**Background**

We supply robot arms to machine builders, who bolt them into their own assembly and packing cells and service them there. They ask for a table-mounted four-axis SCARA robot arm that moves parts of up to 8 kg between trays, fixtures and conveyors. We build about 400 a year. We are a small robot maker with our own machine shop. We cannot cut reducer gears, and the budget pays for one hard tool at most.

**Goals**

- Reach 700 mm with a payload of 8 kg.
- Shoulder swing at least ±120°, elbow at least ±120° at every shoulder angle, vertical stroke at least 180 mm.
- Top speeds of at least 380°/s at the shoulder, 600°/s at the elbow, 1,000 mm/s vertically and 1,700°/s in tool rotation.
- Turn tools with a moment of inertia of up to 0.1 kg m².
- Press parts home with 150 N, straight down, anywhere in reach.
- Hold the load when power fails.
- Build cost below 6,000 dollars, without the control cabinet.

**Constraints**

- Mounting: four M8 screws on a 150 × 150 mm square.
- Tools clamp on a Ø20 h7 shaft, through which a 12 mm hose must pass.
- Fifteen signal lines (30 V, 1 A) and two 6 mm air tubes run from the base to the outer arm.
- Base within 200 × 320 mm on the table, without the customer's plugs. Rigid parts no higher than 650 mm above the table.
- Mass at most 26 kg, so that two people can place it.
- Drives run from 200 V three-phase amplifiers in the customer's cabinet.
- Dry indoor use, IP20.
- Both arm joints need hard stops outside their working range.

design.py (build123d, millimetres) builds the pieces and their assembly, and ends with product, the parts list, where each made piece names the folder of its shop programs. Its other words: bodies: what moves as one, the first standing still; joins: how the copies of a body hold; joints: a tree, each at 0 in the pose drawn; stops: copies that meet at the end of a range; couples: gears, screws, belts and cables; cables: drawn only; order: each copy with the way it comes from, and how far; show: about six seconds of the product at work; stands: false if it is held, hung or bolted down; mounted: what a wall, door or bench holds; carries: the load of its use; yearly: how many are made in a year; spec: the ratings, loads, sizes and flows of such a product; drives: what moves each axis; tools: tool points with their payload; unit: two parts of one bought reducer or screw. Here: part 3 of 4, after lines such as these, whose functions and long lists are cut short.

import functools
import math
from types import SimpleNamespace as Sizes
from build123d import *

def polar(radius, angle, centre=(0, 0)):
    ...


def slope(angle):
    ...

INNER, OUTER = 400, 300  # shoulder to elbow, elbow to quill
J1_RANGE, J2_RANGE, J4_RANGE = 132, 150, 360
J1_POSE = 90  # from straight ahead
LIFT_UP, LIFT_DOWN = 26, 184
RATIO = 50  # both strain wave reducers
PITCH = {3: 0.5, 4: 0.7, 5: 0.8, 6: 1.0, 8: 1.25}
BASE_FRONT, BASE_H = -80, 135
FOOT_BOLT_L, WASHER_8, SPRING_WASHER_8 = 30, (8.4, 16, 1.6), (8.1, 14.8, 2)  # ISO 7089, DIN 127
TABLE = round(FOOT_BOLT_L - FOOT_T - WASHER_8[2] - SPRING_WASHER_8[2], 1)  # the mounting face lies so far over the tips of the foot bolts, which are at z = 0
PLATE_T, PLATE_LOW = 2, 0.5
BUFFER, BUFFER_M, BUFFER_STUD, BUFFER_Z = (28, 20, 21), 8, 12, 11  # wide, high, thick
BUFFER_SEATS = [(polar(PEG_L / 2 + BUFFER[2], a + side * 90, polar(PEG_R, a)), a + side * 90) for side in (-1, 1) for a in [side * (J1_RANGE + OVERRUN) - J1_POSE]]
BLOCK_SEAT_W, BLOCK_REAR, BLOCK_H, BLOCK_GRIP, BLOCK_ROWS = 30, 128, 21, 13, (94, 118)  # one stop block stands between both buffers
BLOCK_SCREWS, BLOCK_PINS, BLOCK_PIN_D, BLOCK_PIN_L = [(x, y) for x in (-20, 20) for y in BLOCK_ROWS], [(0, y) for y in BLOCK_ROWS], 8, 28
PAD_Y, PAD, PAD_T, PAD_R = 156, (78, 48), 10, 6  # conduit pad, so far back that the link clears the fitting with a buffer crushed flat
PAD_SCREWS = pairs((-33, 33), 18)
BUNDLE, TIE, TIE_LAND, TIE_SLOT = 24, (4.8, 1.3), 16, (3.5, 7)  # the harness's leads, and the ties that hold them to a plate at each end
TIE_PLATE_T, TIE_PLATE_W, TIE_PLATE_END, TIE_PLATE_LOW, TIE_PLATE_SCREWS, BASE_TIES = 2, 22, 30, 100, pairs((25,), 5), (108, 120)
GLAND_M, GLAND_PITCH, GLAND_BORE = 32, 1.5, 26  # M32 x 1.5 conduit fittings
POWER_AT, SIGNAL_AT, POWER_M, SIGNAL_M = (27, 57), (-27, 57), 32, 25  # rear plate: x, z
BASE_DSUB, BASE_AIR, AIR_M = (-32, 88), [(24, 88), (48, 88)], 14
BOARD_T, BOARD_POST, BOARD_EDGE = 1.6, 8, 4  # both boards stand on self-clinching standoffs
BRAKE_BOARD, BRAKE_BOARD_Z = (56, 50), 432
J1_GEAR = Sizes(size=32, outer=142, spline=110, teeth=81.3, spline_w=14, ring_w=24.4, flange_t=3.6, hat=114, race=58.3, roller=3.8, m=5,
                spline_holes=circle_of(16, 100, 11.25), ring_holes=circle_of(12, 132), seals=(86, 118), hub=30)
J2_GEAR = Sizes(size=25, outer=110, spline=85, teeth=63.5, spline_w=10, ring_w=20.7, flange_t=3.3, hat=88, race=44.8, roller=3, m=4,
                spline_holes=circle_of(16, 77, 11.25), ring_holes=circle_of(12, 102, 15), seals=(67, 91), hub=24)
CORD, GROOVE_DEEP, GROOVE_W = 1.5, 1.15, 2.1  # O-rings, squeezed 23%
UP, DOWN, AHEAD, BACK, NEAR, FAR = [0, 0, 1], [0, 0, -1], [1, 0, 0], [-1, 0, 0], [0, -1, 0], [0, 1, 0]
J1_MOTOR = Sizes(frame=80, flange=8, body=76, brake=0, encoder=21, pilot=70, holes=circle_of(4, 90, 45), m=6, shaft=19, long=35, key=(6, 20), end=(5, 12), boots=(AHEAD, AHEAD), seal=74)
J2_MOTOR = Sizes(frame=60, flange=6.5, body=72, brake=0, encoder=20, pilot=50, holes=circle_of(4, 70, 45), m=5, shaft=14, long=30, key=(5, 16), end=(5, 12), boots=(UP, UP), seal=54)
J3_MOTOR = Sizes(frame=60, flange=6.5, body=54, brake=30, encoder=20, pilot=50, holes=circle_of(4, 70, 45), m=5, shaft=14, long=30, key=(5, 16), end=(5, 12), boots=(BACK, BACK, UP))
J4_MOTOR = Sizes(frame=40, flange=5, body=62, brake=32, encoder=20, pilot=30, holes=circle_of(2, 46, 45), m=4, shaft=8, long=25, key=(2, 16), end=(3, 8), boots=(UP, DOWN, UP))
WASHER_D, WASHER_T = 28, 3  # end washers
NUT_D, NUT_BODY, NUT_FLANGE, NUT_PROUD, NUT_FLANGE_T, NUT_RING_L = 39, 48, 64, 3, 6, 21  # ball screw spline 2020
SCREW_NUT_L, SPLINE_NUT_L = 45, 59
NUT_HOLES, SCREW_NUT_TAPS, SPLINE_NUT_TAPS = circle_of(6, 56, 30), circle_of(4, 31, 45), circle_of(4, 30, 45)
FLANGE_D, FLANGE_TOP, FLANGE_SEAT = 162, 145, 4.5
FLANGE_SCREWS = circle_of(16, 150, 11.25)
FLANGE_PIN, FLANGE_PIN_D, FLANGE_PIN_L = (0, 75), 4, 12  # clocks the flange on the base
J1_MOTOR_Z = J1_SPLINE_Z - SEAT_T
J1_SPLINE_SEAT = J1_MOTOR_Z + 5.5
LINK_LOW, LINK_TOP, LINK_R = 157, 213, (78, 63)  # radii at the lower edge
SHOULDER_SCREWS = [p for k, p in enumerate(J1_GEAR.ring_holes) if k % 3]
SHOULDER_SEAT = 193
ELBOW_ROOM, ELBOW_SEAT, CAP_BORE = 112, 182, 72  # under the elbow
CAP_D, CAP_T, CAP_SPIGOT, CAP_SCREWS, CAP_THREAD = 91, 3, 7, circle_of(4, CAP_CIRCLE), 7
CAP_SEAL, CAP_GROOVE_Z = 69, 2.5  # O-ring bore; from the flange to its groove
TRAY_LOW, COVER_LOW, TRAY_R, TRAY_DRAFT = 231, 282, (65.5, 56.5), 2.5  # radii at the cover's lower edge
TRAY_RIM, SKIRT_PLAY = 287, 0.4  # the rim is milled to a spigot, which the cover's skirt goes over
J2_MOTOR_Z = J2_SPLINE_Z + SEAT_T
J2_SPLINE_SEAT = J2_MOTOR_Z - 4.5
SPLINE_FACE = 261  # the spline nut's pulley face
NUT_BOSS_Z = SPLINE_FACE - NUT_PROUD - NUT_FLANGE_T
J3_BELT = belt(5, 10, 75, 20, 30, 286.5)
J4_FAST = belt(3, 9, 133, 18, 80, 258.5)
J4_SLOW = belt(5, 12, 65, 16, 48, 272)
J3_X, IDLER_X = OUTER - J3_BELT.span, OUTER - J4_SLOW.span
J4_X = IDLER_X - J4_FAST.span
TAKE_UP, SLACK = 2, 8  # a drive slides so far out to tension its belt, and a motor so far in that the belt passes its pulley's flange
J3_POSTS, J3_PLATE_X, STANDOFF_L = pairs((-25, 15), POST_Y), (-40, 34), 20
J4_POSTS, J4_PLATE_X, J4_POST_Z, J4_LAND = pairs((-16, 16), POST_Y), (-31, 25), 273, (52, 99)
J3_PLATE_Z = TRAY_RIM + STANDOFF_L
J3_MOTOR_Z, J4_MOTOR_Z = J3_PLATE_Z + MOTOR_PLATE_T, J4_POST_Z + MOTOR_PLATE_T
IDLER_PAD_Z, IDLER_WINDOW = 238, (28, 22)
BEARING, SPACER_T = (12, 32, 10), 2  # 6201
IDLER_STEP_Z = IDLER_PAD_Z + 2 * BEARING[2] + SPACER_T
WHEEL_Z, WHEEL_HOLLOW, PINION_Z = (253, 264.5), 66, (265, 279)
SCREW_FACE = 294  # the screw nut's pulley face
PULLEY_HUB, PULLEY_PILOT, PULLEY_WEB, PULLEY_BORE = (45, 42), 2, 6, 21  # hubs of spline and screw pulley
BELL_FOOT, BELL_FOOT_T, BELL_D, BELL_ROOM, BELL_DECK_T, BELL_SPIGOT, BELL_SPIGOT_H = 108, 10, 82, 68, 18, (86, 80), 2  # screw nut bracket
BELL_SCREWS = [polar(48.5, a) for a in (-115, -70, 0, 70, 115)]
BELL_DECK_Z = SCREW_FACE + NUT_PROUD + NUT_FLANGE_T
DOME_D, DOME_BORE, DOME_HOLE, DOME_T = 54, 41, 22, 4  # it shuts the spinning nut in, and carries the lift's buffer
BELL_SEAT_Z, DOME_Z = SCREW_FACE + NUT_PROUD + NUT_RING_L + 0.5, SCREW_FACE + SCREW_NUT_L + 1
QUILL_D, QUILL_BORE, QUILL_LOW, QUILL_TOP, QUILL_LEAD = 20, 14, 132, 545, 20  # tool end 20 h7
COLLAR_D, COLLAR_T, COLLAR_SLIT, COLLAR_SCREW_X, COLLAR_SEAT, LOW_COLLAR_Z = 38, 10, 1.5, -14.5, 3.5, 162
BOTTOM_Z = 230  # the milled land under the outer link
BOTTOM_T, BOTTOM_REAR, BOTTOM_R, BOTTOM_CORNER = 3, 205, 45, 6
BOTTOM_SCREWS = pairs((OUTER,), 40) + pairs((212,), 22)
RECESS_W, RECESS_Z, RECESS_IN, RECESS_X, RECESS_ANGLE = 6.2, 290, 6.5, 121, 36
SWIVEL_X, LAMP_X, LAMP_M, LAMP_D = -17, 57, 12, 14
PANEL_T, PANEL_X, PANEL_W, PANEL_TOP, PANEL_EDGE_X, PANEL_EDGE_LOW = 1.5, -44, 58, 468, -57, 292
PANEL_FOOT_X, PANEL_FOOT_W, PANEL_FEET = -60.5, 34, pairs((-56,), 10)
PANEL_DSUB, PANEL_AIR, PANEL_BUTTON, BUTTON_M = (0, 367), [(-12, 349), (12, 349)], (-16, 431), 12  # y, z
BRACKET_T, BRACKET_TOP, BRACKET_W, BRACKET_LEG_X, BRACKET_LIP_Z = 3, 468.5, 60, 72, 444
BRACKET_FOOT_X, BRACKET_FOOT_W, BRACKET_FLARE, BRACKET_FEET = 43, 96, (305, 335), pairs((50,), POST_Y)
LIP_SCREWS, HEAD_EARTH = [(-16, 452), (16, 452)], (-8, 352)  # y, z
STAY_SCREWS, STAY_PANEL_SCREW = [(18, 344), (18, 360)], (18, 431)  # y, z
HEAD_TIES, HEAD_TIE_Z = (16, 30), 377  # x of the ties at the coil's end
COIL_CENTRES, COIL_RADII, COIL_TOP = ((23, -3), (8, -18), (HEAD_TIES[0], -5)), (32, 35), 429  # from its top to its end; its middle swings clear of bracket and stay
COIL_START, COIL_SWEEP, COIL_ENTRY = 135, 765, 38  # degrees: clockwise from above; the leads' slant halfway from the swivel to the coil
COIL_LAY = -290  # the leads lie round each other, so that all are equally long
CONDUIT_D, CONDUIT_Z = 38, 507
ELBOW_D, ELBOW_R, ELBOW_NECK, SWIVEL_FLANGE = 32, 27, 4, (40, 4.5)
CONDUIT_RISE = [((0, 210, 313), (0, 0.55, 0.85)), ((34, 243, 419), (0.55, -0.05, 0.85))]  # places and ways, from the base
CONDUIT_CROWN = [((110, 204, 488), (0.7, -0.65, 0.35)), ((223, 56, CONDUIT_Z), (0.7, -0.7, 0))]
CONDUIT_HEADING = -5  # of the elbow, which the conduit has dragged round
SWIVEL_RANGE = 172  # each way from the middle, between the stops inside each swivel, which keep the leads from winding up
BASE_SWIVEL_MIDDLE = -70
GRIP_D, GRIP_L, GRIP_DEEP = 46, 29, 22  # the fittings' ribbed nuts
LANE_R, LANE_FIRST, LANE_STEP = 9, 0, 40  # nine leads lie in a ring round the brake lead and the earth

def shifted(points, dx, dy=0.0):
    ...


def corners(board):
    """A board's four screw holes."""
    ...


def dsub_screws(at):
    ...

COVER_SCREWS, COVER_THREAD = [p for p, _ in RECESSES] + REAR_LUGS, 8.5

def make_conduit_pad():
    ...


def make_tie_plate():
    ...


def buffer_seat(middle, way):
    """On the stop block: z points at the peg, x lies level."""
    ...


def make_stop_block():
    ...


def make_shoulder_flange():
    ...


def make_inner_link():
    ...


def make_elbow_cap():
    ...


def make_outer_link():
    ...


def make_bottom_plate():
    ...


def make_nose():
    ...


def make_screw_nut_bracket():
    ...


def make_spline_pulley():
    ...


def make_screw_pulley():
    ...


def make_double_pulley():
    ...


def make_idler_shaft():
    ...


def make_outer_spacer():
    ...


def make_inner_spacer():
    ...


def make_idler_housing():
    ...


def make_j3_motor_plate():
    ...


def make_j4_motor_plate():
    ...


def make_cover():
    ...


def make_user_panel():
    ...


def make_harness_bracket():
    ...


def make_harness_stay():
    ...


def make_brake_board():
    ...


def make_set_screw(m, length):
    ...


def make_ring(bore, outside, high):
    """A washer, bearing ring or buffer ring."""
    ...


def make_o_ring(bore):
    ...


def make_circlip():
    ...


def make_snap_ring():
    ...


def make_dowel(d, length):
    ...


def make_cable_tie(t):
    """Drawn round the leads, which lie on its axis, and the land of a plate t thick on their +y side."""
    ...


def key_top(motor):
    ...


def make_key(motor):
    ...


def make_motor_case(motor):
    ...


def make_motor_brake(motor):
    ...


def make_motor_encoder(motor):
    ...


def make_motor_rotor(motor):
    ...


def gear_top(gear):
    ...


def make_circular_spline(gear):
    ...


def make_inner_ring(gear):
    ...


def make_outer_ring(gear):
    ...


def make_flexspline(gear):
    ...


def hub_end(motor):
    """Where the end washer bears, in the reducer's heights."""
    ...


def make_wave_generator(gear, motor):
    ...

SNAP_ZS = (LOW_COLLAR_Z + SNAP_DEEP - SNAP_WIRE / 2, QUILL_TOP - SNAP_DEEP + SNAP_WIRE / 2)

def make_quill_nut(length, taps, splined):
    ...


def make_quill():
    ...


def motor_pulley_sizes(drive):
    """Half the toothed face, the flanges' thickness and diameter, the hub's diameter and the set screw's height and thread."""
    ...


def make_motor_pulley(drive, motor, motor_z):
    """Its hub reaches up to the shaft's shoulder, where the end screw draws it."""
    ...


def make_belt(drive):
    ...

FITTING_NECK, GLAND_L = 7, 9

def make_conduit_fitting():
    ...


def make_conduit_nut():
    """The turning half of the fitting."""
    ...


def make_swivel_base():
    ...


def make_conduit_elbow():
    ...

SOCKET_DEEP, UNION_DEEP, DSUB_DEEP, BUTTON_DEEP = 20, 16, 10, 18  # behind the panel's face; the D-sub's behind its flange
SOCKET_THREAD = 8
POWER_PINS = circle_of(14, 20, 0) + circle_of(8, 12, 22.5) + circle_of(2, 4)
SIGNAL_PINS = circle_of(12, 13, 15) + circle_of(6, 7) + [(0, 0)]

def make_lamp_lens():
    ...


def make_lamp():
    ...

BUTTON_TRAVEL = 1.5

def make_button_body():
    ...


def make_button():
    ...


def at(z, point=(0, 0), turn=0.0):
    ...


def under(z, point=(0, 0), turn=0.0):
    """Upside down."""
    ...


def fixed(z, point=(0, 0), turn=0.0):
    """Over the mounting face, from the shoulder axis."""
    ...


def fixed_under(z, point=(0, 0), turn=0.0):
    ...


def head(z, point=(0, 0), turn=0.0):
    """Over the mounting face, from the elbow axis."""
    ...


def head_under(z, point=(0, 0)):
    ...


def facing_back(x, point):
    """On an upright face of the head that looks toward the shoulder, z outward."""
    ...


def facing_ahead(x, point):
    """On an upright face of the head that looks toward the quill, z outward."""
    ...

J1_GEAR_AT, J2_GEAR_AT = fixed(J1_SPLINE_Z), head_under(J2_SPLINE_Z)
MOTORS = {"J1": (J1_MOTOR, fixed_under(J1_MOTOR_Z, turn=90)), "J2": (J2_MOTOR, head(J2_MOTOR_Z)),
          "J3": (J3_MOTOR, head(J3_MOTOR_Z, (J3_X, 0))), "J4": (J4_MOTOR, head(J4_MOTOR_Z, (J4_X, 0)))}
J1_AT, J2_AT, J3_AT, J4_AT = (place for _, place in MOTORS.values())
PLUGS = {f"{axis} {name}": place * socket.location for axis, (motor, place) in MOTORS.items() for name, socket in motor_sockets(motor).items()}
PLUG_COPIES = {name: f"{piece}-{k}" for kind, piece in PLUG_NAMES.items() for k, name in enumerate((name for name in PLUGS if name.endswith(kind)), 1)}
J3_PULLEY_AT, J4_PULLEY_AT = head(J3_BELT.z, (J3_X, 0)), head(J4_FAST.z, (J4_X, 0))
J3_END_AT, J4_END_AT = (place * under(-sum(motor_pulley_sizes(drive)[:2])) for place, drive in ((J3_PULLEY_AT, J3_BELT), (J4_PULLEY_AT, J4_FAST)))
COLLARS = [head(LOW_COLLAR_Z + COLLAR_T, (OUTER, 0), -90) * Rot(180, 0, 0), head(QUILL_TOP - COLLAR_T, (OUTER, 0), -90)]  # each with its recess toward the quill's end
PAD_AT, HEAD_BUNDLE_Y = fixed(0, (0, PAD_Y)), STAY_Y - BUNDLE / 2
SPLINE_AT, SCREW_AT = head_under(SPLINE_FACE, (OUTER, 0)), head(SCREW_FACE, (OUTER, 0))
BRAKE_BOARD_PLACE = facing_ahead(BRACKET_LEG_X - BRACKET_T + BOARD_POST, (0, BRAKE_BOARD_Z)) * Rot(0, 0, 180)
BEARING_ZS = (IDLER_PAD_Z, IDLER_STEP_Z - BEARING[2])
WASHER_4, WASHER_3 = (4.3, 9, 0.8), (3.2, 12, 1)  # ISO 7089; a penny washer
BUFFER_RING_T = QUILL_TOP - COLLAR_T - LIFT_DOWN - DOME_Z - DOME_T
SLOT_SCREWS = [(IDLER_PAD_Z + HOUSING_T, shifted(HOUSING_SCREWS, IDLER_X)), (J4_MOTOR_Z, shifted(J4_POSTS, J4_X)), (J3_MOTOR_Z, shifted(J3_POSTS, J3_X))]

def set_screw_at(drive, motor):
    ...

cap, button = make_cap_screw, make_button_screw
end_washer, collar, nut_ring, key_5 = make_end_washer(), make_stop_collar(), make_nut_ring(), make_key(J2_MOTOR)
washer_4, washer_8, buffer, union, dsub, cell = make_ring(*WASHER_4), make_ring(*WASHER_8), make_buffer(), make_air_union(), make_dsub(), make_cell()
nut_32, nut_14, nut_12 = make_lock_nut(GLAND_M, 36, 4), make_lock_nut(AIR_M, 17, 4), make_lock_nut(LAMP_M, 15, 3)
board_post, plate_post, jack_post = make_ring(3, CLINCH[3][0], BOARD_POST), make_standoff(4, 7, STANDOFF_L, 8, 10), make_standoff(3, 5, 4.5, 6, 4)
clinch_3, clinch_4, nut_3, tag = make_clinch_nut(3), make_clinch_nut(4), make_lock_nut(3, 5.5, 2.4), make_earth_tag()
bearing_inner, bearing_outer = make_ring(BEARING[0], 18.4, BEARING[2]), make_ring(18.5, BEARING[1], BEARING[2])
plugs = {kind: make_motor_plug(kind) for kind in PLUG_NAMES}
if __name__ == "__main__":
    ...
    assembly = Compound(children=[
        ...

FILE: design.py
        fixed(BASE_H) * make_stop_block(),  # Stop block-1
        *[fixed(BASE_H + BLOCK_GRIP, p) * cap(6, 25) for p in BLOCK_SCREWS],  # Block screw
        *[fixed(BASE_H) * buffer_seat(*place).location * buffer for place in BUFFER_SEATS],  # Shoulder buffer
        PAD_AT * at(BASE_H) * make_conduit_pad(),  # Conduit pad-1
        *[PAD_AT * at(BASE_H + PAD_T - FLANGE_SEAT, p) * cap(4, 12) for p in PAD_SCREWS],  # Pad screw
        PAD_AT * at(BASE_H + PAD_T) * make_conduit_fitting(),  # Conduit fitting-1
        PAD_AT * at(BASE_H + PAD_T) * make_conduit_nut(),  # Conduit nut-1
        PAD_AT * make_tie_plate(),  # Tie plate-1
        *[PAD_AT * under(BASE_H - TIE_PLATE_T, p) * cap(4, 10) for p in TIE_PLATE_SCREWS],  # Tie plate screw
        *[PAD_AT * at(z, turn=-90) * make_cable_tie(TIE_PLATE_T) for z in BASE_TIES],  # Base tie
        fixed(BASE_H - FLANGE_PIN_L / 2, FLANGE_PIN) * make_dowel(FLANGE_PIN_D, FLANGE_PIN_L),  # Flange dowel-1
        fixed(0) * make_shoulder_flange(),  # Shoulder flange-1
        *[fixed(FLANGE_TOP - FLANGE_SEAT, p) * cap(4, 12) for p in FLANGE_SCREWS],  # Flange screw
        J1_GEAR_AT * make_circular_spline(J1_GEAR),  # J1 circular spline-1
        J1_GEAR_AT * make_inner_ring(J1_GEAR),  # J1 bearing inner ring-1
        J1_GEAR_AT * make_outer_ring(J1_GEAR),  # J1 bearing outer ring-1
        J1_GEAR_AT * make_flexspline(J1_GEAR),  # J1 flexspline-1
        J1_GEAR_AT * Rot(0, 0, 90) * make_wave_generator(J1_GEAR, J1_MOTOR),  # J1 wave generator-1
        J1_GEAR_AT * at(GROOVE_DEEP / 2) * make_o_ring(J1_GEAR.seals[0]),  # J1 spline seal-1
        J1_GEAR_AT * at(gear_top(J1_GEAR) - GROOVE_DEEP / 2) * make_o_ring(J1_GEAR.seals[1]),  # J1 output seal-1
        *[fixed_under(J1_SPLINE_SEAT, p) * cap(5, 35) for p in J1_GEAR.spline_holes],  # J1 spline screw
        J1_AT * at(-GROOVE_DEEP / 2) * make_o_ring(J1_MOTOR.seal),  # J1 motor seal-1
        J1_AT * make_motor_case(J1_MOTOR),  # J1 motor-1
        J1_AT * make_motor_rotor(J1_MOTOR),  # J1 rotor-1
        J1_AT * make_motor_encoder(J1_MOTOR),  # J1 encoder-1
        J1_AT * make_key(J1_MOTOR),  # J1 key-1
        *[J1_AT * at(J1_MOTOR.flange, p) * cap(6, 16) for p in J1_MOTOR.holes],  # J1 motor screw
        J1_GEAR_AT * at(hub_end(J1_MOTOR)) * end_washer,  # End washer-1
        J1_GEAR_AT * at(hub_end(J1_MOTOR) + WASHER_T) * cap(5, 12),  # End screw-1
        fixed(0) * make_inner_link(),  # Inner link-1
        *[fixed(SHOULDER_SEAT, p) * cap(5, 30) for p in SHOULDER_SCREWS],  # Shoulder screw
        *[head_under(ELBOW_SEAT, p) * cap(4, 25) for p in J2_GEAR.ring_holes],  # Elbow screw
        head(ELBOW_SEAT) * make_elbow_cap(),  # Elbow cap-1
        head(ELBOW_SEAT + CAP_GROOVE_Z + GROOVE_W / 2) * make_o_ring(CAP_SEAL),  # Cap seal-1
        *[head_under(ELBOW_SEAT - CAP_T, p) * cap(3, 8) for p in CAP_SCREWS],  # Cap screw
        head(0) * make_outer_link(),  # Outer link-1
        J2_GEAR_AT * make_circular_spline(J2_GEAR),  # J2 circular spline-1
        J2_GEAR_AT * make_inner_ring(J2_GEAR),  # J2 bearing inner ring-1
        J2_GEAR_AT * make_outer_ring(J2_GEAR),  # J2 bearing outer ring-1
        J2_GEAR_AT * make_flexspline(J2_GEAR),  # J2 flexspline-1
        J2_GEAR_AT * make_wave_generator(J2_GEAR, J2_MOTOR),  # J2 wave generator-1
        J2_GEAR_AT * at(GROOVE_DEEP / 2) * make_o_ring(J2_GEAR.seals[0]),  # J2 spline seal-1
        J2_GEAR_AT * at(gear_top(J2_GEAR) - GROOVE_DEEP / 2) * make_o_ring(J2_GEAR.seals[1]),  # J2 output seal-1
        *[head(J2_SPLINE_SEAT, p) * cap(4, 30) for p in J2_GEAR.spline_holes],  # J2 spline screw
        J2_AT * at(-GROOVE_DEEP / 2) * make_o_ring(J2_MOTOR.seal),  # J2 motor seal-1
        J2_AT * make_motor_case(J2_MOTOR),  # J2 motor-1
        J2_AT * make_motor_rotor(J2_MOTOR),  # J2 rotor-1
        J2_AT * make_motor_encoder(J2_MOTOR),  # J2 encoder-1

        J2_AT * key_5,  # J2 key-1
        *[J2_AT * at(J2_MOTOR.flange, p) * cap(5, 14) for p in J2_MOTOR.holes],  # J2 motor screw
        J2_GEAR_AT * at(hub_end(J2_MOTOR)) * end_washer,  # End washer-2
        J2_GEAR_AT * at(hub_end(J2_MOTOR) + WASHER_T) * cap(5, 12),  # End screw-2
        SPLINE_AT * nut_ring,  # Nut bearing ring-1
        SPLINE_AT * make_quill_nut(SPLINE_NUT_L, SPLINE_NUT_TAPS, True),  # Spline nut-1
        *[SPLINE_AT * under(NUT_PROUD, p) * cap(4, 14) for p in NUT_HOLES],  # Nut screw
        head(SPLINE_FACE, (OUTER, 0)) * make_spline_pulley(),  # Spline pulley-1
        *[SPLINE_AT * under(-PULLEY_WEB, p) * cap(4, 12) for p in SPLINE_NUT_TAPS],  # Pulley screw
        head(0, (OUTER, 0)) * make_screw_nut_bracket(),  # Screw nut bracket-1
        *[head(TRAY_RIM + BELL_FOOT_T, p) * cap(5, 20) for p in shifted(BELL_SCREWS, OUTER)],  # Bracket screw
        SCREW_AT * nut_ring,  # Nut bearing ring-2
        SCREW_AT * make_quill_nut(SCREW_NUT_L, SCREW_NUT_TAPS, False),  # Screw nut-1
        *[SCREW_AT * under(NUT_PROUD, p) * cap(4, 14) for p in NUT_HOLES],  # Nut screw
        head_under(SCREW_FACE, (OUTER, 0)) * make_screw_pulley(),  # Screw pulley-1
        *[SCREW_AT * under(-PULLEY_WEB, p) * cap(4, 12) for p in SCREW_NUT_TAPS],  # Pulley screw
        head(DOME_Z + DOME_T, (OUTER, 0)) * make_ring(DOME_HOLE, COLLAR_D, BUFFER_RING_T),  # Lift buffer-1
        head(QUILL_LOW, (OUTER, 0)) * make_quill(),  # Quill-1
        *[place * collar for place in COLLARS],  # Stop collar
        *[place * Plane((COLLAR_SCREW_X, COLLAR_SEAT, COLLAR_T / 2), z_dir=FAR).location * cap(4, 12) for place in COLLARS],  # Collar screw
        *[head(z, (OUTER, 0)) * make_snap_ring() for z in SNAP_ZS],  # Snap ring
        head(IDLER_PAD_Z, (IDLER_X, 0)) * make_idler_housing(),  # Idler housing-1
        *[head(z, (IDLER_X, 0)) * bearing_outer for z in BEARING_ZS],  # Idler bearing outer
        *[head(z, (IDLER_X, 0)) * bearing_inner for z in BEARING_ZS],  # Idler bearing inner
        head(IDLER_PAD_Z + BEARING[2], (IDLER_X, 0)) * make_outer_spacer(),  # Outer spacer-1
        head(IDLER_PAD_Z + BEARING[2], (IDLER_X, 0)) * make_inner_spacer(),  # Inner spacer-1
        head(0, (IDLER_X, 0)) * make_idler_shaft(),  # Idler shaft-1
        head(IDLER_PAD_Z - 1, (IDLER_X, 0)) * make_circlip(),  # Idler circlip-1
        head(0, (IDLER_X, 0)) * make_double_pulley(),  # Double pulley-1
        head(PINION_Z[1], (IDLER_X, 0)) * end_washer,  # End washer-3
        head(PINION_Z[1] + WASHER_T, (IDLER_X, 0)) * cap(5, 12),  # End screw-3
        *[head(z, p) * washer_4 for z, points in SLOT_SCREWS for p in points],  # Slot washer
        *[head(SLOT_SCREWS[0][0] + WASHER_4[2], p) * cap(4, 14) for p in SLOT_SCREWS[0][1]],  # Housing screw
        *[head(z + WASHER_4[2], p) * cap(4, 12) for z, points in SLOT_SCREWS[1:] for p in points],  # Motor plate screw
        head(J4_SLOW.z, (IDLER_X, 0)) * make_belt(J4_SLOW),  # J4 slow belt-1
        J4_PULLEY_AT * make_belt(J4_FAST),  # J4 fast belt-1
        head(J4_POST_Z, (J4_X, 0)) * make_j4_motor_plate(),  # J4 motor plate-1
        J4_AT * make_motor_case(J4_MOTOR),  # J4 motor-1
        J4_AT * make_motor_rotor(J4_MOTOR),  # J4 rotor-1
        J4_AT * make_motor_brake(J4_MOTOR),  # J4 brake-1
        J4_AT * make_motor_encoder(J4_MOTOR),  # J4 encoder-1
        J4_AT * make_key(J4_MOTOR),  # J4 key-1
        *[J4_AT * at(J4_MOTOR.flange, p) * cap(4, 10) for p in J4_MOTOR.holes],  # J4 motor screw
        J4_PULLEY_AT * make_motor_pulley(J4_FAST, J4_MOTOR, J4_MOTOR_Z),  # J4 motor pulley-1
        J4_PULLEY_AT * set_screw_at(J4_FAST, J4_MOTOR) * make_set_screw(3, 4),  # J4 set screw-1
        J4_END_AT * make_ring(*WASHER_3),  # J4 end washer-1
        J4_END_AT * at(WASHER_3[2]) * cap(3, 8),  # J4 end screw-1
        J3_PULLEY_AT * make_belt(J3_BELT),  # J3 belt-1
        *[head(TRAY_RIM, p) * plate_post for p in shifted(J3_POSTS, J3_X)],  # Plate standoff
        head(J3_PLATE_Z, (J3_X, 0)) * make_j3_motor_plate(),  # J3 motor plate-1
        J3_AT * make_motor_case(J3_MOTOR),  # J3 motor-1
        J3_AT * make_motor_rotor(J3_MOTOR),  # J3 rotor-1
        J3_AT * make_motor_brake(J3_MOTOR),  # J3 brake-1
        J3_AT * make_motor_encoder(J3_MOTOR),  # J3 encoder-1
        J3_AT * key_5,  # J3 key-1
        *[J3_AT * at(J3_MOTOR.flange, p) * cap(5, 12) for p in J3_MOTOR.holes],  # J3 motor screw
        J3_PULLEY_AT * make_motor_pulley(J3_BELT, J3_MOTOR, J3_MOTOR_Z),  # J3 motor pulley-1
        J3_PULLEY_AT * set_screw_at(J3_BELT, J3_MOTOR) * make_set_screw(4, 4),  # J3 set screw-1
        J3_END_AT * end_washer,  # End washer-4
        J3_END_AT * at(WASHER_T) * cap(5, 16),  # J3 end screw-1
        *[PLUGS[f"{axis} power"] * plugs["power"] for axis in MOTORS],  # Motor plug
        *[PLUGS[f"{axis} encoder"] * plugs["encoder"] for axis in MOTORS],  # Encoder plug
        *[PLUGS[f"{axis} brake"] * plugs["brake"] for axis in ("J3", "J4")],  # Brake plug
        head(0, (OUTER, 0)) * make_nose(),  # Nose-1
        head(BOTTOM_Z - BOTTOM_T) * make_bottom_plate(),  # Bottom plate-1
        *[head_under(BOTTOM_Z - BOTTOM_T, p) * button(3, 8) for p in BOTTOM_SCREWS],  # Bottom screw
        head(0) * make_harness_bracket(),  # Harness bracket-1
        head(0) * make_user_panel(),  # User panel-1
        *[head(TRAY_RIM + t, p) * cap(4, 10) for t, points in ((BRACKET_T, BRACKET_FEET), (PANEL_T, PANEL_FEET)) for p in points],  # Foot screw
        head(0) * make_harness_stay(),  # Harness stay-1
        *[facing_back(PANEL_X, p) * button(4, 8) for p in [STAY_PANEL_SCREW] + LIP_SCREWS],  # Lip screw
        *[facing_ahead(BRACKET_LEG_X + BRACKET_T, p) * button(4, 8) for p in STAY_SCREWS],  # Stay screw
        *[facing_ahead(PANEL_X + PANEL_T + BRACKET_T, p) * clinch_4 for p in [STAY_PANEL_SCREW] + LIP_SCREWS],  # Clinch nut M4
        facing_ahead(BRACKET_LEG_X, HEAD_EARTH) * clinch_4,  # Clinch nut M4-6
        *[facing_back(BRACKET_LEG_X - BRACKET_T, p) * clinch_4 for p in STAY_SCREWS],  # Clinch nut M4
        *[head(HEAD_TIE_Z, (x, HEAD_BUNDLE_Y)) * Rot(0, 90, 0) * make_cable_tie(BRACKET_T) for x in HEAD_TIES],  # Head tie
        *[facing_back(PANEL_X, p) * union for p in PANEL_AIR],  # Air union
        *[facing_back(PANEL_X + PANEL_T + 4, p) * nut_14 for p in PANEL_AIR],  # Union nut
        facing_back(PANEL_X + PANEL_T, PANEL_DSUB) * dsub,  # User socket-2
        *[facing_back(PANEL_X, p) * jack_post for p in dsub_screws(PANEL_DSUB)],  # Jack post
        *[facing_ahead(PANEL_X + PANEL_T + 1, p) * nut_3 for p in dsub_screws(PANEL_DSUB)],  # Jack post nut
        facing_back(PANEL_X, PANEL_BUTTON) * make_button_body(),  # Release switch-1
        facing_back(PANEL_X, PANEL_BUTTON) * make_button(),  # Release button-1
        facing_back(PANEL_X + PANEL_T + 3, PANEL_BUTTON) * nut_12,  # Panel nut-1
        head(BRACKET_TOP, (LAMP_X, 0)) * make_lamp(),  # Status lamp-1
        head(BRACKET_TOP, (LAMP_X, 0)) * make_lamp_lens(),  # Status lamp lens-1
        head(BRACKET_TOP - BRACKET_T - 3, (LAMP_X, 0)) * nut_12,  # Panel nut-2
        *[BRAKE_BOARD_PLACE * at(-BOARD_POST, p) * board_post for p in corners(BRAKE_BOARD)],  # Board standoff
        BRAKE_BOARD_PLACE * make_brake_board(),  # Brake board-1
        *[BRAKE_BOARD_PLACE * at(BOARD_T, p) * button(3, 6) for p in corners(BRAKE_BOARD)],  # Board screw
        head(BRACKET_TOP, (SWIVEL_X, 0)) * make_swivel_base(),  # Conduit swivel-1
        head(BRACKET_TOP, (SWIVEL_X, 0), CONDUIT_HEADING) * make_conduit_elbow(),  # Conduit elbow-1
        head(BRACKET_TOP - BRACKET_T - 4, (SWIVEL_X, 0)) * nut_32,  # Lock nut M32-2
        head(0) * make_cover(),  # Cover-1
        *[head(RECESS_Z, p) * cap(3, 10) for p in COVER_SCREWS],  # Cover screw
    ])


# ================================================================ Product

def n(name, first, last=None):
    """Copies first to last of a piece, or its first so many."""
    return [f"{name}-{k}" for k in (range(first, last + 1) if last else range(1, first + 1))]


def one(*names):
    return [f"{name}-1" for name in names]


def thread(male, d, start, end, pitch=None):
    return {"male": male, "d": d, "pitch": pitch or PITCH[d], "from": list(start), "to": list(end)}


def taps(m, points, z0, z1):
    return [thread(False, m, (*p, z0), (*p, z1)) for p in points]


def axial(male, d, z0, z1, pitch=None):
    return [thread(male, d, (0, 0, z0), (0, 0, z1), pitch)]


def made(name, material, finish):
    return {name: {"folder": name.lower().replace(" ", "_"), "material": material, "finish": finish}}


def bought(what, material, finish, grams, threads=None, **more):
    return {"bought": what, "material": material, "finish": finish, "grams": grams, **({"threads": threads} if threads else {}), **more}


def standard(what, finish, *names):
    return {name: {"bought": what, "finish": finish} for name in names}


def servo(axis, motor, what, grams):
    what = f"AC servo motor 200 V {what}, 3000 rpm rated and 6000 at most, {motor.frame} flange, 17-bit absolute encoder, " + ("24 V spring brake" if motor.brake else "oil seal")
    pieces = {f"{axis} motor": bought(what, "steel", "#2b2c2e paint", grams[0]), f"{axis} encoder": bought(what, "PA6-GF30", "black plastic", grams[2]),
              f"{axis} rotor": bought(what, "steel", "bright steel", grams[1], axial(False, motor.end[0], -motor.long, motor.end[1] - motor.long)),
              f"{axis} key": bought("parallel key DIN 6885 A {0} x {0} x {1}".format(*motor.key), "steel C45", "bright steel", round(motor.key[0] ** 2 * motor.key[1] * 0.0074, 1))}
    return pieces | ({f"{axis} brake": bought(what, "steel", "grey steel", grams[3])} if motor.brake else {})


def reducer(axis, gear, torque, finish, grams):
    what = f"strain wave reducer, hat unit {gear.size} with crossed roller bearing, {RATIO} to 1, {torque} N m"
    ring_top = gear.spline_w + gear.ring_w
    return {f"{axis} circular spline": bought(what, "ductile iron", "grey steel", grams[0]),
            f"{axis} bearing inner ring": bought(what, "bearing steel", "bright steel", grams[1], taps(gear.m, gear.spline_holes, gear.spline_w, gear.spline_w + 13)),
            f"{axis} bearing outer ring": bought(what, "bearing steel", finish, grams[2], taps(gear.m, gear.ring_holes, ring_top, ring_top - 14)),
            f"{axis} flexspline": bought(what, "alloy steel", "bright steel", grams[3]),
            f"{axis} wave generator": bought(what, "bearing steel", "bright steel", grams[4]),
            **{f"{axis} {name} seal": {"bought": f"ORING {bore}x{CORD}", "material": "rubber NBR"} for name, bore in zip(("spline", "output"), gear.seals)}}


def toothed_belt(drive, grams):
    return bought(f"timing belt round-tooth {drive.pitch} mm, {drive.width} wide, endless, {drive.pitch * drive.teeth} long, {drive.teeth} teeth", "rubber", "black rubber", grams, flexible=True)


def motor_pulley(drive, motor, grams):
    *_, hub, z, m = motor_pulley_sizes(drive)
    return bought(f"timing pulley HTD {drive.pitch}M, {drive.counts[0]} teeth, {drive.width} mm belt, bore {motor.shaft}, keyway", "aluminium 6061", "aluminium", grams,
                  [thread(False, m, (key_top(motor) + 0.3, 0, z), (hub / 2, 0, z))])


def lock_nut(m, pitch, across, high, grams):
    return bought(f"thin panel nut M{m}x{pitch}, nickel-plated brass", "brass", "nickel", grams, axial(False, m, 0, high, pitch))


LINK_PAINT, BLACK, BRIGHT = "#c6cbc0 paint", "blackened steel", "stainless steel"
BALL_SCREW = "ball screw spline 20 x 20, hollow, with rotary screw nut and rotary spline nut, 7.3 kN"
LAMP = "panel indicator 12 mm, LED, 24 V DC 20 mA, amber"
FITTING = "straight swivel fitting for corrugated conduit 38, M32x1.5"
SWIVEL, RELEASE = "swivel elbow for corrugated conduit 38, M32x1.5", "flush momentary push button, M12 barrel, 24 V 2 A"

# Screws of motors, reducers, pulleys, collars, the stop block and the tie plate are set with medium threadlocker
PIECES = {
    **made("Base", "aluminium A356", "#dcdcd4 paint"), **made("Inner link", "aluminium A356", LINK_PAINT), **made("Outer link", "aluminium A356", LINK_PAINT),
    **made("Cover", "ABS", "#f7f7f9 plastic"), **made("Front plate", "aluminium 5052-H32", "aluminium"), **made("Rear plate", "aluminium 5052-H32", "aluminium"),
    **made("Board shelf", "aluminium 5052-H32", "aluminium"), **made("Conduit pad", "aluminium 6061-T6", "aluminium"), **made("Shoulder flange", "aluminium 6061-T6", "#2a2a2c anodised"),
    **made("End washer", "steel C45", BLACK), **made("Elbow cap", "aluminium 6061-T6", "aluminium"), **made("Bottom plate", "aluminium 5052-H32", LINK_PAINT),
    **made("Nose", "aluminium 6061-T6", "#cfcfcf paint"), **made("Screw nut bracket", "aluminium 6061-T6", "aluminium"), **made("Spline pulley", "aluminium 6061-T6", "aluminium"),
    **made("Screw pulley", "aluminium 6061-T6", "aluminium"), **made("Double pulley", "aluminium 7075-T6", "aluminium"), **made("Idler shaft", "steel C45", "bright steel"),
    **made("Outer spacer", "aluminium 6061-T6", "aluminium"), **made("Inner spacer", "aluminium 6061-T6", "aluminium"), **made("Stop block", "aluminium 6061-T6", "#2a2a2c anodised"),
    **made("Idler housing", "aluminium 6061-T6", "aluminium"), **made("J3 motor plate", "mild steel S235", "zinc steel"),
    **made("J4 motor plate", "mild steel S235", "zinc steel"), **made("Stop collar", "steel C45", "nickel"), **made("User panel", "steel DC01", "#d4d4d6 paint"),
    **made("Harness bracket", "aluminium 5052-H32", "aluminium"), **made("Harness stay", "aluminium 5052-H32", "aluminium"), **made("Tie plate", "aluminium 5052-H32", "aluminium"),
    **made("Encoder board", "FR4", "green"), **made("Brake board", "FR4", "green"),
    **servo("J1", J1_MOTOR, "750 W 2.39 N m", (1250, 510, 90)), **servo("J2", J2_MOTOR, "400 W 1.27 N m", (760, 300, 60)),
    **servo("J3", J3_MOTOR, "200 W 0.64 N m", (530, 270, 60, 300)), **servo("J4", J4_MOTOR, "150 W 0.48 N m", (310, 130, 30, 160)),
    **reducer("J1", J1_GEAR, 76, BLACK, (370, 880, 860, 210, 430)), **reducer("J2", J2_GEAR, 39, "chrome", (150, 390, 470, 110, 190)),
    **{name: {"bought": f"ORING {bore}x{CORD}", "material": "rubber NBR"} for name, bore in (("Cap seal", CAP_SEAL), ("J1 motor seal", J1_MOTOR.seal), ("J2 motor seal", J2_MOTOR.seal))},
    "Quill": bought(BALL_SCREW, "bearing steel", "chrome", 480), "Nut bearing ring": bought(BALL_SCREW, "bearing steel", "bright steel", 150),
    "Screw nut": bought(BALL_SCREW, "bearing steel", "bright steel", 280, taps(4, SCREW_NUT_TAPS, 0, 9)),
    "Spline nut": bought(BALL_SCREW, "bearing steel", "bright steel", 350, taps(4, SPLINE_NUT_TAPS, 0, 9)),
    "J3 belt": toothed_belt(J3_BELT, 13), "J4 fast belt": toothed_belt(J4_FAST, 8.6), "J4 slow belt": toothed_belt(J4_SLOW, 14),
    "J3 motor pulley": motor_pulley(J3_BELT, J3_MOTOR, 35), "J4 motor pulley": motor_pulley(J4_FAST, J4_MOTOR, 10),
    "Idler bearing outer": {"bought": "BEARING 6201"}, "Idler bearing inner": {"bought": "BEARING 6201"},
    "Idler circlip": bought("shaft circlip DIN 471 12 x 1, groove 11.5 x 1.1", "spring steel", BLACK, 0.6, flexible=True),
    "Snap ring": bought("round wire snap ring DIN 7993 A20, on a shaft 20, wire 2", "spring steel", BLACK, 1.44),
    "Lift buffer": bought(f"polyurethane buffer ring {DOME_HOLE} x {COLLAR_D} x {BUFFER_RING_T}", "TPU", "black rubber", 6.3),
    "Shoulder buffer": bought("polyurethane block buffer {} x {} x {}, 92 Shore A, steel-faced, with one M{} stud, {} long".format(*BUFFER, BUFFER_M, BUFFER_STUD), "TPU", "black rubber", 32,
                              axial(True, BUFFER_M, 0, -BUFFER_STUD)),
    "Plate standoff": bought(f"male-female hexagon standoff M4 x {STANDOFF_L} + 8, 7 across flats, steel", "steel", "zinc steel", 6.5, axial(True, 4, 0, -8) + axial(False, 4, STANDOFF_L, STANDOFF_L - 10)),
    "Jack post": bought("D-sub jack post, M3 stud 6 long, 5 across flats", "brass", "nickel", 1, axial(True, 3, 0, -6)),
    **{name: bought("cable tie 4.8 x 200, nylon, 220 N", "PA6", "black plastic", 1, flexible=True) for name in ("Base tie", "Head tie")},
    "Motor plug": bought("keyed right-angle servo motor power plug with latch, 4 pins, 250 V 9 A, 20 A for 3 s", "PA6-GF30", "black plastic", 5),
    "Encoder plug": bought("keyed right-angle servo encoder plug with latch, 7 pins, screened, 30 V 1 A", "PA6-GF30", "black plastic", 5),
    "Brake plug": bought("keyed right-angle servo brake plug with latch, 2 pins, 30 V 1 A", "PA6-GF30", "black plastic", 5),
    "Power socket": bought(f"circular panel socket M32, rear mounted, {len(POWER_PINS)} pins, 250 V 15 A", "zinc", "nickel", 75, axial(True, POWER_M, SOCKET_THREAD, -PLATE_T, GLAND_PITCH)),
    "Signal socket": bought(f"circular panel socket M25, rear mounted, {len(SIGNAL_PINS)} pins, 60 V 3 A", "zinc", "nickel", 45, axial(True, SIGNAL_M, SOCKET_THREAD, -PLATE_T, GLAND_PITCH)),
    "User socket": bought("D-sub socket DA-15, 30 V 1 A", "steel", "nickel", 11),
    "Air union": bought("bulkhead push-in union for 6 mm tube, M14x1", "brass", "nickel", 20, axial(True, AIR_M, 0, -UNION_DEEP, 1)),
    "Lock nut M32": lock_nut(GLAND_M, GLAND_PITCH, 36, 4, 11), "Lock nut M25": lock_nut(SIGNAL_M, GLAND_PITCH, 30, 3.5, 8.5),
    "Union nut": lock_nut(AIR_M, 1, 17, 4, 3.3), "Panel nut": lock_nut(LAMP_M, 0.75, 15, 3, 2),
    "Release switch": bought(RELEASE, "stainless steel 304", BRIGHT, 6, axial(True, BUTTON_M, 0, -12, 0.75)), "Release button": bought(RELEASE, "stainless steel 304", BRIGHT, 1.5),
    "Status lamp": bought(LAMP, "brass", "nickel", 10, axial(True, LAMP_M, 0, -12, 0.75)), "Status lamp lens": bought(LAMP, "PC", "#c98a2b plastic", 0.5),
    "Battery holder": bought("battery holder for two AA cells in separate bays, three leads", "PP", "black plastic", 9),
    "Encoder cell": bought("lithium cell ER14505, size AA, 3.6 V 2.4 Ah", "steel", "#5b4fa0 plastic", 18),
    "Foot spring washer": bought("spring lock washer DIN 127 B8", "spring steel", "zinc steel", 1.6),
    "Earth tag": bought("ring terminal M4, 1.5 mm2", "copper", "tin", 1), "Earth washer": bought("serrated lock washer DIN 6798 A4.3", "spring steel", "zinc steel", 0.2),
    "J4 end washer": bought("penny washer M3, 12 x 1", "steel", "zinc steel", 0.8),
    "Conduit fitting": bought(FITTING, "PA6", "black plastic", 6, axial(True, GLAND_M, 0, -GLAND_L, GLAND_PITCH)), "Conduit nut": bought(FITTING, "PA6", "black plastic", 24),
    "Conduit swivel": bought(SWIVEL, "PA6", "black plastic", 5, axial(True, GLAND_M, 0, -GLAND_L, GLAND_PITCH)), "Conduit elbow": bought(SWIVEL, "PA6", "black plastic", 38),
    **standard("ISO4762 M8x30", BLACK, "Foot bolt"), **standard("ISO7089 M8", "zinc steel", "Foot washer"), **standard("ISO7089 M4", "zinc steel", "Slot washer"),
    **standard("ISO7380 M4x10", BRIGHT, "Front screw", "Rear screw"), **standard("ISO7380 M4x6", BRIGHT, "Shelf screw"), **standard("ISO7380 M4x8", BRIGHT, "Earth screw", "Lip screw", "Stay screw"),
    **standard("CLINCH M3", "zinc steel", "Clinch nut M3"), **standard("CLINCH M4", "zinc steel", "Clinch nut M4"), **standard("STANDOFF M3x8", "zinc steel", "Board standoff"),
    **standard("ISO4032 M3", "zinc steel", "Jack post nut"), **standard("ISO7380 M3x6", BRIGHT, "Board screw", "Holder screw"), **standard("ISO7380 M3x8", BRIGHT, "Bottom screw"),
    **standard("ISO4762 M3x8", BLACK, "Cap screw", "J4 end screw"), **standard("ISO4762 M3x10", BLACK, "Cover screw"), **standard("ISO4762 M5x16", BLACK, "J3 end screw"),
    **standard("ISO2338 8x28", "bright steel", "Block dowel"), **standard("ISO2338 4x12", "bright steel", "Flange dowel"),
    **standard("ISO4762 M4x10", BLACK, "J4 motor screw", "Foot screw", "Tie plate screw"), **standard("ISO4762 M4x12", BLACK, "Pad screw", "Flange screw", "Pulley screw", "Collar screw", "Motor plate screw"),
    **standard("ISO4762 M4x14", BLACK, "Nut screw", "Housing screw"), **standard("ISO4762 M4x25", BLACK, "Elbow screw"),
    **standard("ISO4762 M4x30", BLACK, "J2 spline screw"), **standard("ISO4762 M5x12", BLACK, "End screw", "J3 motor screw"), **standard("ISO4762 M5x14", BLACK, "J2 motor screw"),
    **standard("ISO4762 M5x20", BLACK, "Bracket screw"), **standard("ISO4762 M5x30", BLACK, "Shoulder screw"), **standard("ISO4762 M5x35", BLACK, "J1 spline screw"),
    **standard("ISO4762 M6x16", BLACK, "J1 motor screw"), **standard("ISO4762 M6x25", BLACK, "Block screw"),
    **standard("ISO4026 M4x4", BLACK, "J3 set screw"), **standard("ISO4026 M3x4", BLACK, "J4 set screw"),
}

BODIES = {
    "base": ["Base-1"],
    "inner link": one("Inner link", "J1 bearing outer ring", "J1 flexspline", "J1 output seal", "J2 bearing outer ring", "J2 flexspline", "J2 output seal", "Elbow cap", "Cap seal")
    + n("Shoulder screw", 8) + n("Elbow screw", 12) + n("Cap screw", 4),
    "head": one("Outer link", "J2 circular spline", "J2 bearing inner ring", "J2 spline seal", "J2 motor seal", "J2 motor", "J2 encoder", "Screw nut bracket", "Idler housing", "Outer spacer",
                "J4 slow belt", "J4 fast belt", "J4 motor plate", "J4 motor", "J4 brake", "J4 encoder", "J3 belt", "J3 motor plate", "J3 motor", "J3 brake", "J3 encoder", "Nose",
                "Lift buffer", "Bottom plate", "Harness bracket", "Harness stay", "User panel", "Release switch", "Status lamp", "Status lamp lens", "Brake board", "Conduit swivel", "Cover")
    + n("J2 spline screw", 16) + n("J2 motor screw", 4) + n("Nut bearing ring", 2) + n("Nut screw", 12) + n("Bracket screw", 5) + n("Idler bearing outer", 2) + n("Slot washer", 12)
    + n("Housing screw", 4) + n("Motor plate screw", 8) + n("J4 motor screw", 2) + n("Plate standoff", 4) + n("J3 motor screw", 4) + n("Bottom screw", 4)
    + n("Motor plug", 2, 4) + n("Encoder plug", 2, 4) + n("Brake plug", 2) + n("Stay screw", 2) + n("Head tie", 2)
    + n("Foot screw", 4) + n("Lip screw", 3) + n("Air union", 3, 4) + n("Union nut", 3, 4) + n("Jack post", 3, 4) + n("Jack post nut", 3, 4) + n("Panel nut", 2) + n("Board standoff", 5, 8)
    + n("Board screw", 5, 8) + n("Cover screw", 6) + n("Clinch nut M4", 3, 8) + ["User socket-2", "Lock nut M32-2", "Earth washer-2", "Earth tag-2", "Earth screw-2"],
    "spline nut": one("Spline nut", "Spline pulley") + n("Pulley screw", 4),
    "quill": ["Quill-1"] + n("Stop collar", 2) + n("Collar screw", 2) + n("Snap ring", 2),
    "screw nut": one("Screw nut", "Screw pulley") + n("Pulley screw", 5, 8),
    "idler": one("Idler shaft", "Inner spacer", "Idler circlip", "Double pulley") + n("Idler bearing inner", 2) + ["End washer-3", "End screw-3"],
    "J1 rotor": one("J1 rotor", "J1 key", "J1 wave generator", "End washer", "End screw"),
    "J2 rotor": one("J2 rotor", "J2 key", "J2 wave generator") + ["End washer-2", "End screw-2"],
    "J3 rotor": one("J3 rotor", "J3 key", "J3 motor pulley", "J3 set screw", "J3 end screw") + ["End washer-4"],
    "J4 rotor": one("J4 rotor", "J4 key", "J4 motor pulley", "J4 set screw", "J4 end washer", "J4 end screw"),
    "conduit elbow": ["Conduit elbow-1"],
    "conduit nut": ["Conduit nut-1"],
    "release button": ["Release button-1"],
}

QUILL_X = INNER + OUTER


def hinge(name, on, moves, x, z, span=None, y=0):
    return {"name": name, "type": "hinge", "on": on, "moves": moves, "at": [x, y, TABLE + z], "axis": UP, **({"range": span} if span else {})}


# With both arm joints far round on the same side, quill and head would meet the conduit, the base's tail and its plugs. The controller bars these two
# corners of the ranges: J2 past 140 degrees from J1 at 50 on, and past 135 from 100 on, which keeps the quill 50 from the conduit
JOINTS = [
    hinge("J1", "base", "inner link", 0, LINK_LOW, [-J1_RANGE - J1_POSE, J1_RANGE - J1_POSE]),
    hinge("J2", "inner link", "head", INNER, LINK_TOP, [-J2_RANGE, J2_RANGE]),
    hinge("J4", "head", "spline nut", QUILL_X, NUT_BOSS_Z, [-J4_RANGE, J4_RANGE]),
    {"name": "J3", "type": "slide", "on": "spline nut", "moves": "quill", "at": [QUILL_X, 0, TABLE + TRAY_LOW], "axis": UP, "range": [-LIFT_DOWN, LIFT_UP]},
    hinge("screw nut", "head", "screw nut", QUILL_X, BELL_DECK_Z), hinge("idler", "head", "idler", INNER + IDLER_X, IDLER_STEP_Z),
    hinge("J1 rotor", "base", "J1 rotor", 0, J1_MOTOR_Z), hinge("J2 rotor", "head", "J2 rotor", INNER, J2_MOTOR_Z),
    hinge("J3 rotor", "head", "J3 rotor", INNER + J3_X, J3_MOTOR_Z), hinge("J4 rotor", "head", "J4 rotor", INNER + J4_X, J4_MOTOR_Z),
    # nothing drives the two swivels: the conduit drags them round
    hinge("swivel", "head", "conduit elbow", INNER + SWIVEL_X, BRACKET_TOP, [-SWIVEL_RANGE - CONDUIT_HEADING, SWIVEL_RANGE - CONDUIT_HEADING]),
    hinge("base swivel", "base", "conduit nut", 0, BASE_H + PAD_T, [BASE_SWIVEL_MIDDLE - SWIVEL_RANGE, BASE_SWIVEL_MIDDLE + SWIVEL_RANGE], y=PAD_Y),
    {"name": "brake release", "type": "slide", "on": "head", "moves": "release button", "at": list(facing_back(PANEL_X, PANEL_BUTTON).position), "axis": AHEAD, "range": [0, BUTTON_TRAVEL]},
]


def put(copies, way, travel):
    return {"put": copies if isinstance(copies, list) else [copies], "from": way, "travel": travel}


def lead_in(copies, *moves):
    return {"put": copies if isinstance(copies, list) else [copies], "path": [list(m) for m in moves]}


def group(name, first, *steps):
    return {"group": name, "steps": [{"put": first if isinstance(first, list) else [first]}, *steps]}


def looped(copy):
    return {"put": [copy], "in_place": "threaded"}  # an endless belt is laid slack over its pulleys' free ends, then tensioned in the slots


def gear_unit(axis):
    return one(*[f"{axis} {part}" for part in ("circular spline", "bearing inner ring", "bearing outer ring", "flexspline")])


def motor_unit(axis):
    return one(*[f"{axis} {part}" for part in ("motor", "rotor", "encoder") + ("brake",) * bool(MOTORS[axis][0].brake)])


def joint_drive(axis, side, other, end):
    """The wave generator enters the gear unit at its toothed end, on the bench. When the unit is bolted on, the motor's keyed shaft slides into the
    generator's hub, and the end screw draws it home through the hat. With that screw out."""
    return [put(f"{axis} spline seal-1", side, 20), put(f"@{axis} gear", side, 30), put(n(f"{axis} spline screw", 16), other, 80),
            put(f"{axis} motor seal-1", other, 50), put(f"@{axis} servo", other, 80), put(n(f"{axis} motor screw", 4), other, 110),
            put(f"End washer-{end}", side, 30), put(f"End screw-{end}", side, 40), put(f"{axis} output seal-1", side, 10)]


def belt_motor(axis, screws, washer):
    return group(f"{axis} drive", motor_unit(axis), put(f"{axis} key-1", AHEAD, 10), put(f"{axis} motor plate-1", DOWN, 40), put(n(f"{axis} motor screw", screws), UP, 130),
                 put(f"{axis} motor pulley-1", DOWN, 35), put(washer, DOWN, 10), put(f"{axis} end screw-1", DOWN, 25), put(f"{axis} set screw-1", AHEAD, 40))


def into_belt(axis):
    """The drive comes down at the inner end of its slots, where its belt is slack, and is drawn back."""
    return lead_in(f"@{axis} drive", (SLACK, 0, 0), (0, 0, 60))


def plug_in(name, then):
    return lead_in(PLUG_COPIES[name], [round(3.5 * v, 1) for v in PLUGS[name].z_axis.direction], then)


def tied(copy):
    return {"put": [copy], "in_place": "tied"}


# The harness is made and tested beforehand, in its conduit with both fittings and the pad. Its sockets pass the deck's slot and are mounted
# from inside the plates; its plugs pass the bracket's hole one by one. It comes out whole in the same way
ORDER = [
    {"put": ["Base-1"]}, put("Earth washer-1", UP, BASE_H), put("Earth tag-1", UP, BASE_H), put("Earth screw-1", UP, BASE_H), put(n("Block dowel", 2) + one("Flange dowel"), UP, 20),
    group("J1 gear", gear_unit("J1"), put("J1 wave generator-1", DOWN, 35)), group("J1 servo", motor_unit("J1"), put("J1 key-1", FAR, 10)),
    group("shoulder drive", "Shoulder flange-1", *joint_drive("J1", UP, DOWN, 1), put("Motor plug-1", AHEAD, 50), put("Encoder plug-1", BACK, 50)),
    put("@shoulder drive", UP, 120), put(n("Flange screw", 16), UP, 60),
    group("shoulder stop", "Stop block-1", *[put(f"Shoulder buffer-{k}", [round(v, 4) for v in buffer_seat(*place).z_dir], 20) for k, place in enumerate(BUFFER_SEATS, 1)]),
    put("@shoulder stop", UP, 25), put(n("Block screw", 4), UP, 30),
    group("conduit pad", "Conduit pad-1", put(one("Conduit fitting", "Conduit nut"), UP, 20), put("Tie plate-1", DOWN, 10), put(n("Tie plate screw", 2), DOWN, 40), *map(tied, n("Base tie", 2))),
    put("@conduit pad", UP, 45), put(n("Pad screw", 4), UP, 60),
    put("Inner link-1", UP, 50), put(n("Shoulder screw", 8), UP, 60),
    group("J2 gear", gear_unit("J2"), put("J2 wave generator-1", UP, 35)), group("J2 servo", motor_unit("J2"), put("J2 key-1", AHEAD, 10)),
    group("head", "Outer link-1", *joint_drive("J2", DOWN, UP, 2),
          put(["Nut bearing ring-1", "Spline nut-1"], UP, 90), put(n("Nut screw", 6), UP, 50), put("Spline pulley-1", UP, 30), put(n("Pulley screw", 4), UP, 40)),
    put("@head", UP, 40), put(n("Elbow screw", 12), DOWN, 60),

    group("elbow cap", "Elbow cap-1", put("Cap seal-1", UP, 10)), put("@elbow cap", DOWN, 40), put(n("Cap screw", 4), DOWN, 40),
    group("idler", "Idler housing-1", put(["Idler bearing outer-2", "Idler bearing inner-2"], DOWN, 25), put(one("Outer spacer", "Inner spacer"), DOWN, 20),
          put(["Idler bearing outer-1", "Idler bearing inner-1"], DOWN, 15), put("Idler shaft-1", UP, 30), put("Idler circlip-1", DOWN, 6), put("Double pulley-1", UP, 35)),
    put("@idler", UP, 60), looped("J4 fast belt-1"), looped("J4 slow belt-1"), put("End washer-3", UP, 10), put("End screw-3", UP, 20),
    put(n("Slot washer", 4), UP, 50), put(n("Housing screw", 4), UP, 60),
    belt_motor("J4", 2, "J4 end washer-1"), into_belt("J4"), put(n("Slot washer", 5, 8), UP, 130), put(n("Motor plate screw", 4), UP, 130),
    group("screw nut unit", "Screw nut bracket-1", put(["Nut bearing ring-2", "Screw nut-1"], DOWN, 70), put(n("Nut screw", 7, 12), DOWN, 45), put("Screw pulley-1", DOWN, 30),
          put(n("Pulley screw", 5, 8), DOWN, 35), put("Lift buffer-1", UP, 10), looped("J3 belt-1")),
    put("@screw nut unit", UP, 20), put(n("Bracket screw", 5), UP, 70), put(n("Plate standoff", 4), UP, 20),
    belt_motor("J3", 4, "End washer-4"), into_belt("J3"), put(n("Slot washer", 9, 12), UP, 120), put(n("Motor plate screw", 5, 8), UP, 120),
    put("Quill-1", DOWN, 420),  # both nuts are mounted on their transport sleeves, which hold the balls; the J3 motor draws the quill in, and it pushes the sleeves out
    put("Nose-1", DOWN, 110), put("Bottom plate-1", DOWN, 110), put(n("Bottom screw", 4), DOWN, 40),
    group("harness stay", "Harness stay-1", put("Clinch nut M4-3", AHEAD, 10)),
    group("harness bracket", "Harness bracket-1", put(n("Clinch nut M4", 4, 6), AHEAD, 10), put(n("Clinch nut M4", 7, 8), BACK, 10), put(n("Board standoff", 5, 8), BACK, 15),
          put("Brake board-1", AHEAD, 20), put(n("Board screw", 5, 8), AHEAD, 20), put("Earth washer-2", BACK, 130), put("Earth tag-2", BACK, 130), put("Earth screw-2", BACK, 130),
          put(one("Status lamp", "Status lamp lens"), UP, 25), lead_in("Panel nut-2", (0, 0, -16), (0, 50, 0)),
          put(one("Conduit swivel", "Conduit elbow"), UP, 15), lead_in("Lock nut M32-2", (0, 0, -10), (0, 60, 0)), put("@harness stay", FAR, 40), put(n("Stay screw", 2), AHEAD, 20)),
    put("@harness bracket", UP, 140), put("Foot screw-1", UP, 200), lead_in("Foot screw-2", (0, 0, 12), (0, 30, 0)), *map(tied, n("Head tie", 2)),
    *[plug_in(name, (40, 0, 0) if name.startswith("J2") else (0, 0, 110)) for name in PLUGS if not name.startswith("J1")],
    group("user panel", "User panel-1", put(n("Air union", 3, 4), BACK, 35), put(n("Union nut", 3, 4), AHEAD, 20), put("User socket-2", AHEAD, 30), put(n("Jack post", 3, 4), BACK, 20),
          put(n("Jack post nut", 3, 4), AHEAD, 20), put(one("Release switch", "Release button"), BACK, 35), put("Panel nut-1", AHEAD, 20)),
    put("@user panel", BACK, 50), lead_in(n("Foot screw", 3, 4), (0, 0, 12), (-30, 0, 0)), put(n("Lip screw", 3), BACK, 30),
    lead_in("Cover-1", (0, 0, 192), (50, 0, 0), (0, 0, 80)), put(n("Cover screw", 4), UP, 200), lead_in(n("Cover screw", 5, 6), (0, 0, 12), (-30, 0, 0)),
    # each collar stands back while its snap ring springs into the groove, and is then drawn over it and clamped
    put("Stop collar-1", DOWN, 45), put("Snap ring-1", DOWN, 40), put("Stop collar-2", UP, 15), put("Snap ring-2", UP, 10), put("Collar screw-1", BACK, 30), put("Collar screw-2", AHEAD, 30),
    group("connector plate", "Board shelf-1", put(n("Board standoff", 4), DOWN, 15), put(n("Clinch nut M3", 2), DOWN, 10), put(n("Clinch nut M4", 2), NEAR, 110), put("Encoder board-1", UP, 20),
          put(n("Board screw", 4), UP, 20), put("Battery holder-1", UP, 20), put(n("Holder screw", 2), UP, 20), put(n("Encoder cell", 2), UP, 20), put("Rear plate-1", FAR, 20), put(n("Shelf screw", 2), FAR, 15),
          put(one("Power socket", "Signal socket", "User socket"), NEAR, 110), put(n("Air union", 2) + n("Jack post", 2) + one("Lock nut M32", "Lock nut M25"), FAR, 25),
          put(n("Union nut", 2) + n("Jack post nut", 2), NEAR, 110)),
    put("@connector plate", FAR, 110), put(n("Rear screw", 7), FAR, 30), put("Front plate-1", NEAR, 20), put(n("Front screw", 7), NEAR, 20),
    *[lead_in(n(name, k, k + 1), (0, 0, FOOT_BOLT_L + 2), (side * 40, 0, 0)) for name in ("Foot washer", "Foot spring washer", "Foot bolt") for k, side in ((1, -1), (3, 1))],
]


def station(body, place, way):
    """A cable passes a place over the mounting face, or a placed piece's origin."""
    place = place.position if isinstance(place, Location) else Vector(place) + Vector(0, 0, TABLE)
    return [body, [round(v, 2) for v in place], [round(v, 3) for v in Vector(way).normalized()]]


def coil_place(k):
    """The middle of the bundle, k eighths of a turn into its coil."""
    t, (top, middle, end) = k * 45 / COIL_SWEEP, map(Vector, COIL_CENTRES)
    centre = top * (1 - t) ** 2 + middle * 2 * t * (1 - t) + end * t ** 2 + Vector(INNER, 0, COIL_TOP + (HEAD_TIE_Z - COIL_TOP) * t)
    return centre + Vector(polar(COIL_RADII[0] + (COIL_RADII[1] - COIL_RADII[0]) * t, COIL_START - 45 * k))


def bundle_way():
    """The middle of the bundle from under the base's ties to past the head's: body, place, way, and the lay that the leads take from there to the next place."""
    up, out, pad, swivel = Vector(UP), Vector(polar(1, CONDUIT_HEADING)), Vector(0, PAD_Y), Vector(INNER + SWIVEL_X, 0)
    grip, level, mouth, steps = BASE_H + PAD_T + FITTING_NECK + GRIP_L, swivel + up * CONDUIT_Z, ELBOW_R + ELBOW_NECK + GRIP_L, COIL_SWEEP // 45
    entry, bend, onward = swivel + up * (BRACKET_TOP - GLAND_L), BRACKET_TOP - GLAND_L - COIL_TOP, Vector(polar(1, COIL_START - 90))
    conduit = [*[("base", pad + up * z, up) for z in (BASE_TIES[0] - TIE[0], grip - GRIP_DEEP + 1, grip)],
               *[(body, Vector(place), Vector(way)) for body, part in (("conduit nut", CONDUIT_RISE), ("conduit elbow", CONDUIT_CROWN)) for place, way in part],
               *[("conduit elbow", level - out * back, out) for back in (mouth, mouth - GRIP_DEEP + 1, ELBOW_R)],
               ("conduit elbow", level - (out + up) * (ELBOW_R - polar(ELBOW_R, 45)[0]), out - up), ("conduit elbow", level - up * ELBOW_R, -up), ("conduit elbow", entry, -up),
               ("head", entry + onward * (bend - polar(bend, COIL_ENTRY)[0]) - up * polar(bend, COIL_ENTRY)[1], onward * slope(COIL_ENTRY) - up)]
    turns = [("head", coil_place(k), coil_place(k + 1) - coil_place(k - 1), COIL_LAY / steps) for k in range(steps)]
    ties = [("head", Vector(INNER + x, HEAD_BUNDLE_Y, HEAD_TIE_Z), Vector(AHEAD)) for x in (HEAD_TIES[0], HEAD_TIES[1] + TIE[0] / 2)]
    return [(*s, 0) for s in conduit] + turns + [(*s, 0) for s in ties]


def through_conduit(radius=0.0, angle=0.0):
    """Stations of a lead that lies so far off the bundle's middle, and keeps its place in it."""
    beside, before, stations, step = Vector(polar(radius, angle)), Vector(UP), [], (coil_place(1) - coil_place(0)).length
    for body, place, way, lay in bundle_way():
        way = way.normalized()
        beside -= (before + way) * beside.dot(way) / (1 + before.dot(way))
        stations.append(station(body, place + beside, way + way.cross(beside) * math.radians(lay) / step))
        beside, before = beside.rotate(Axis((0, 0, 0), way), lay), way
    return stations


def lane(k):
    """The way of the lead that lies k places round the ring. An air tube on each side parts the motor cables from the encoder cables."""
    return through_conduit(LANE_R, LANE_FIRST + k * LANE_STEP)
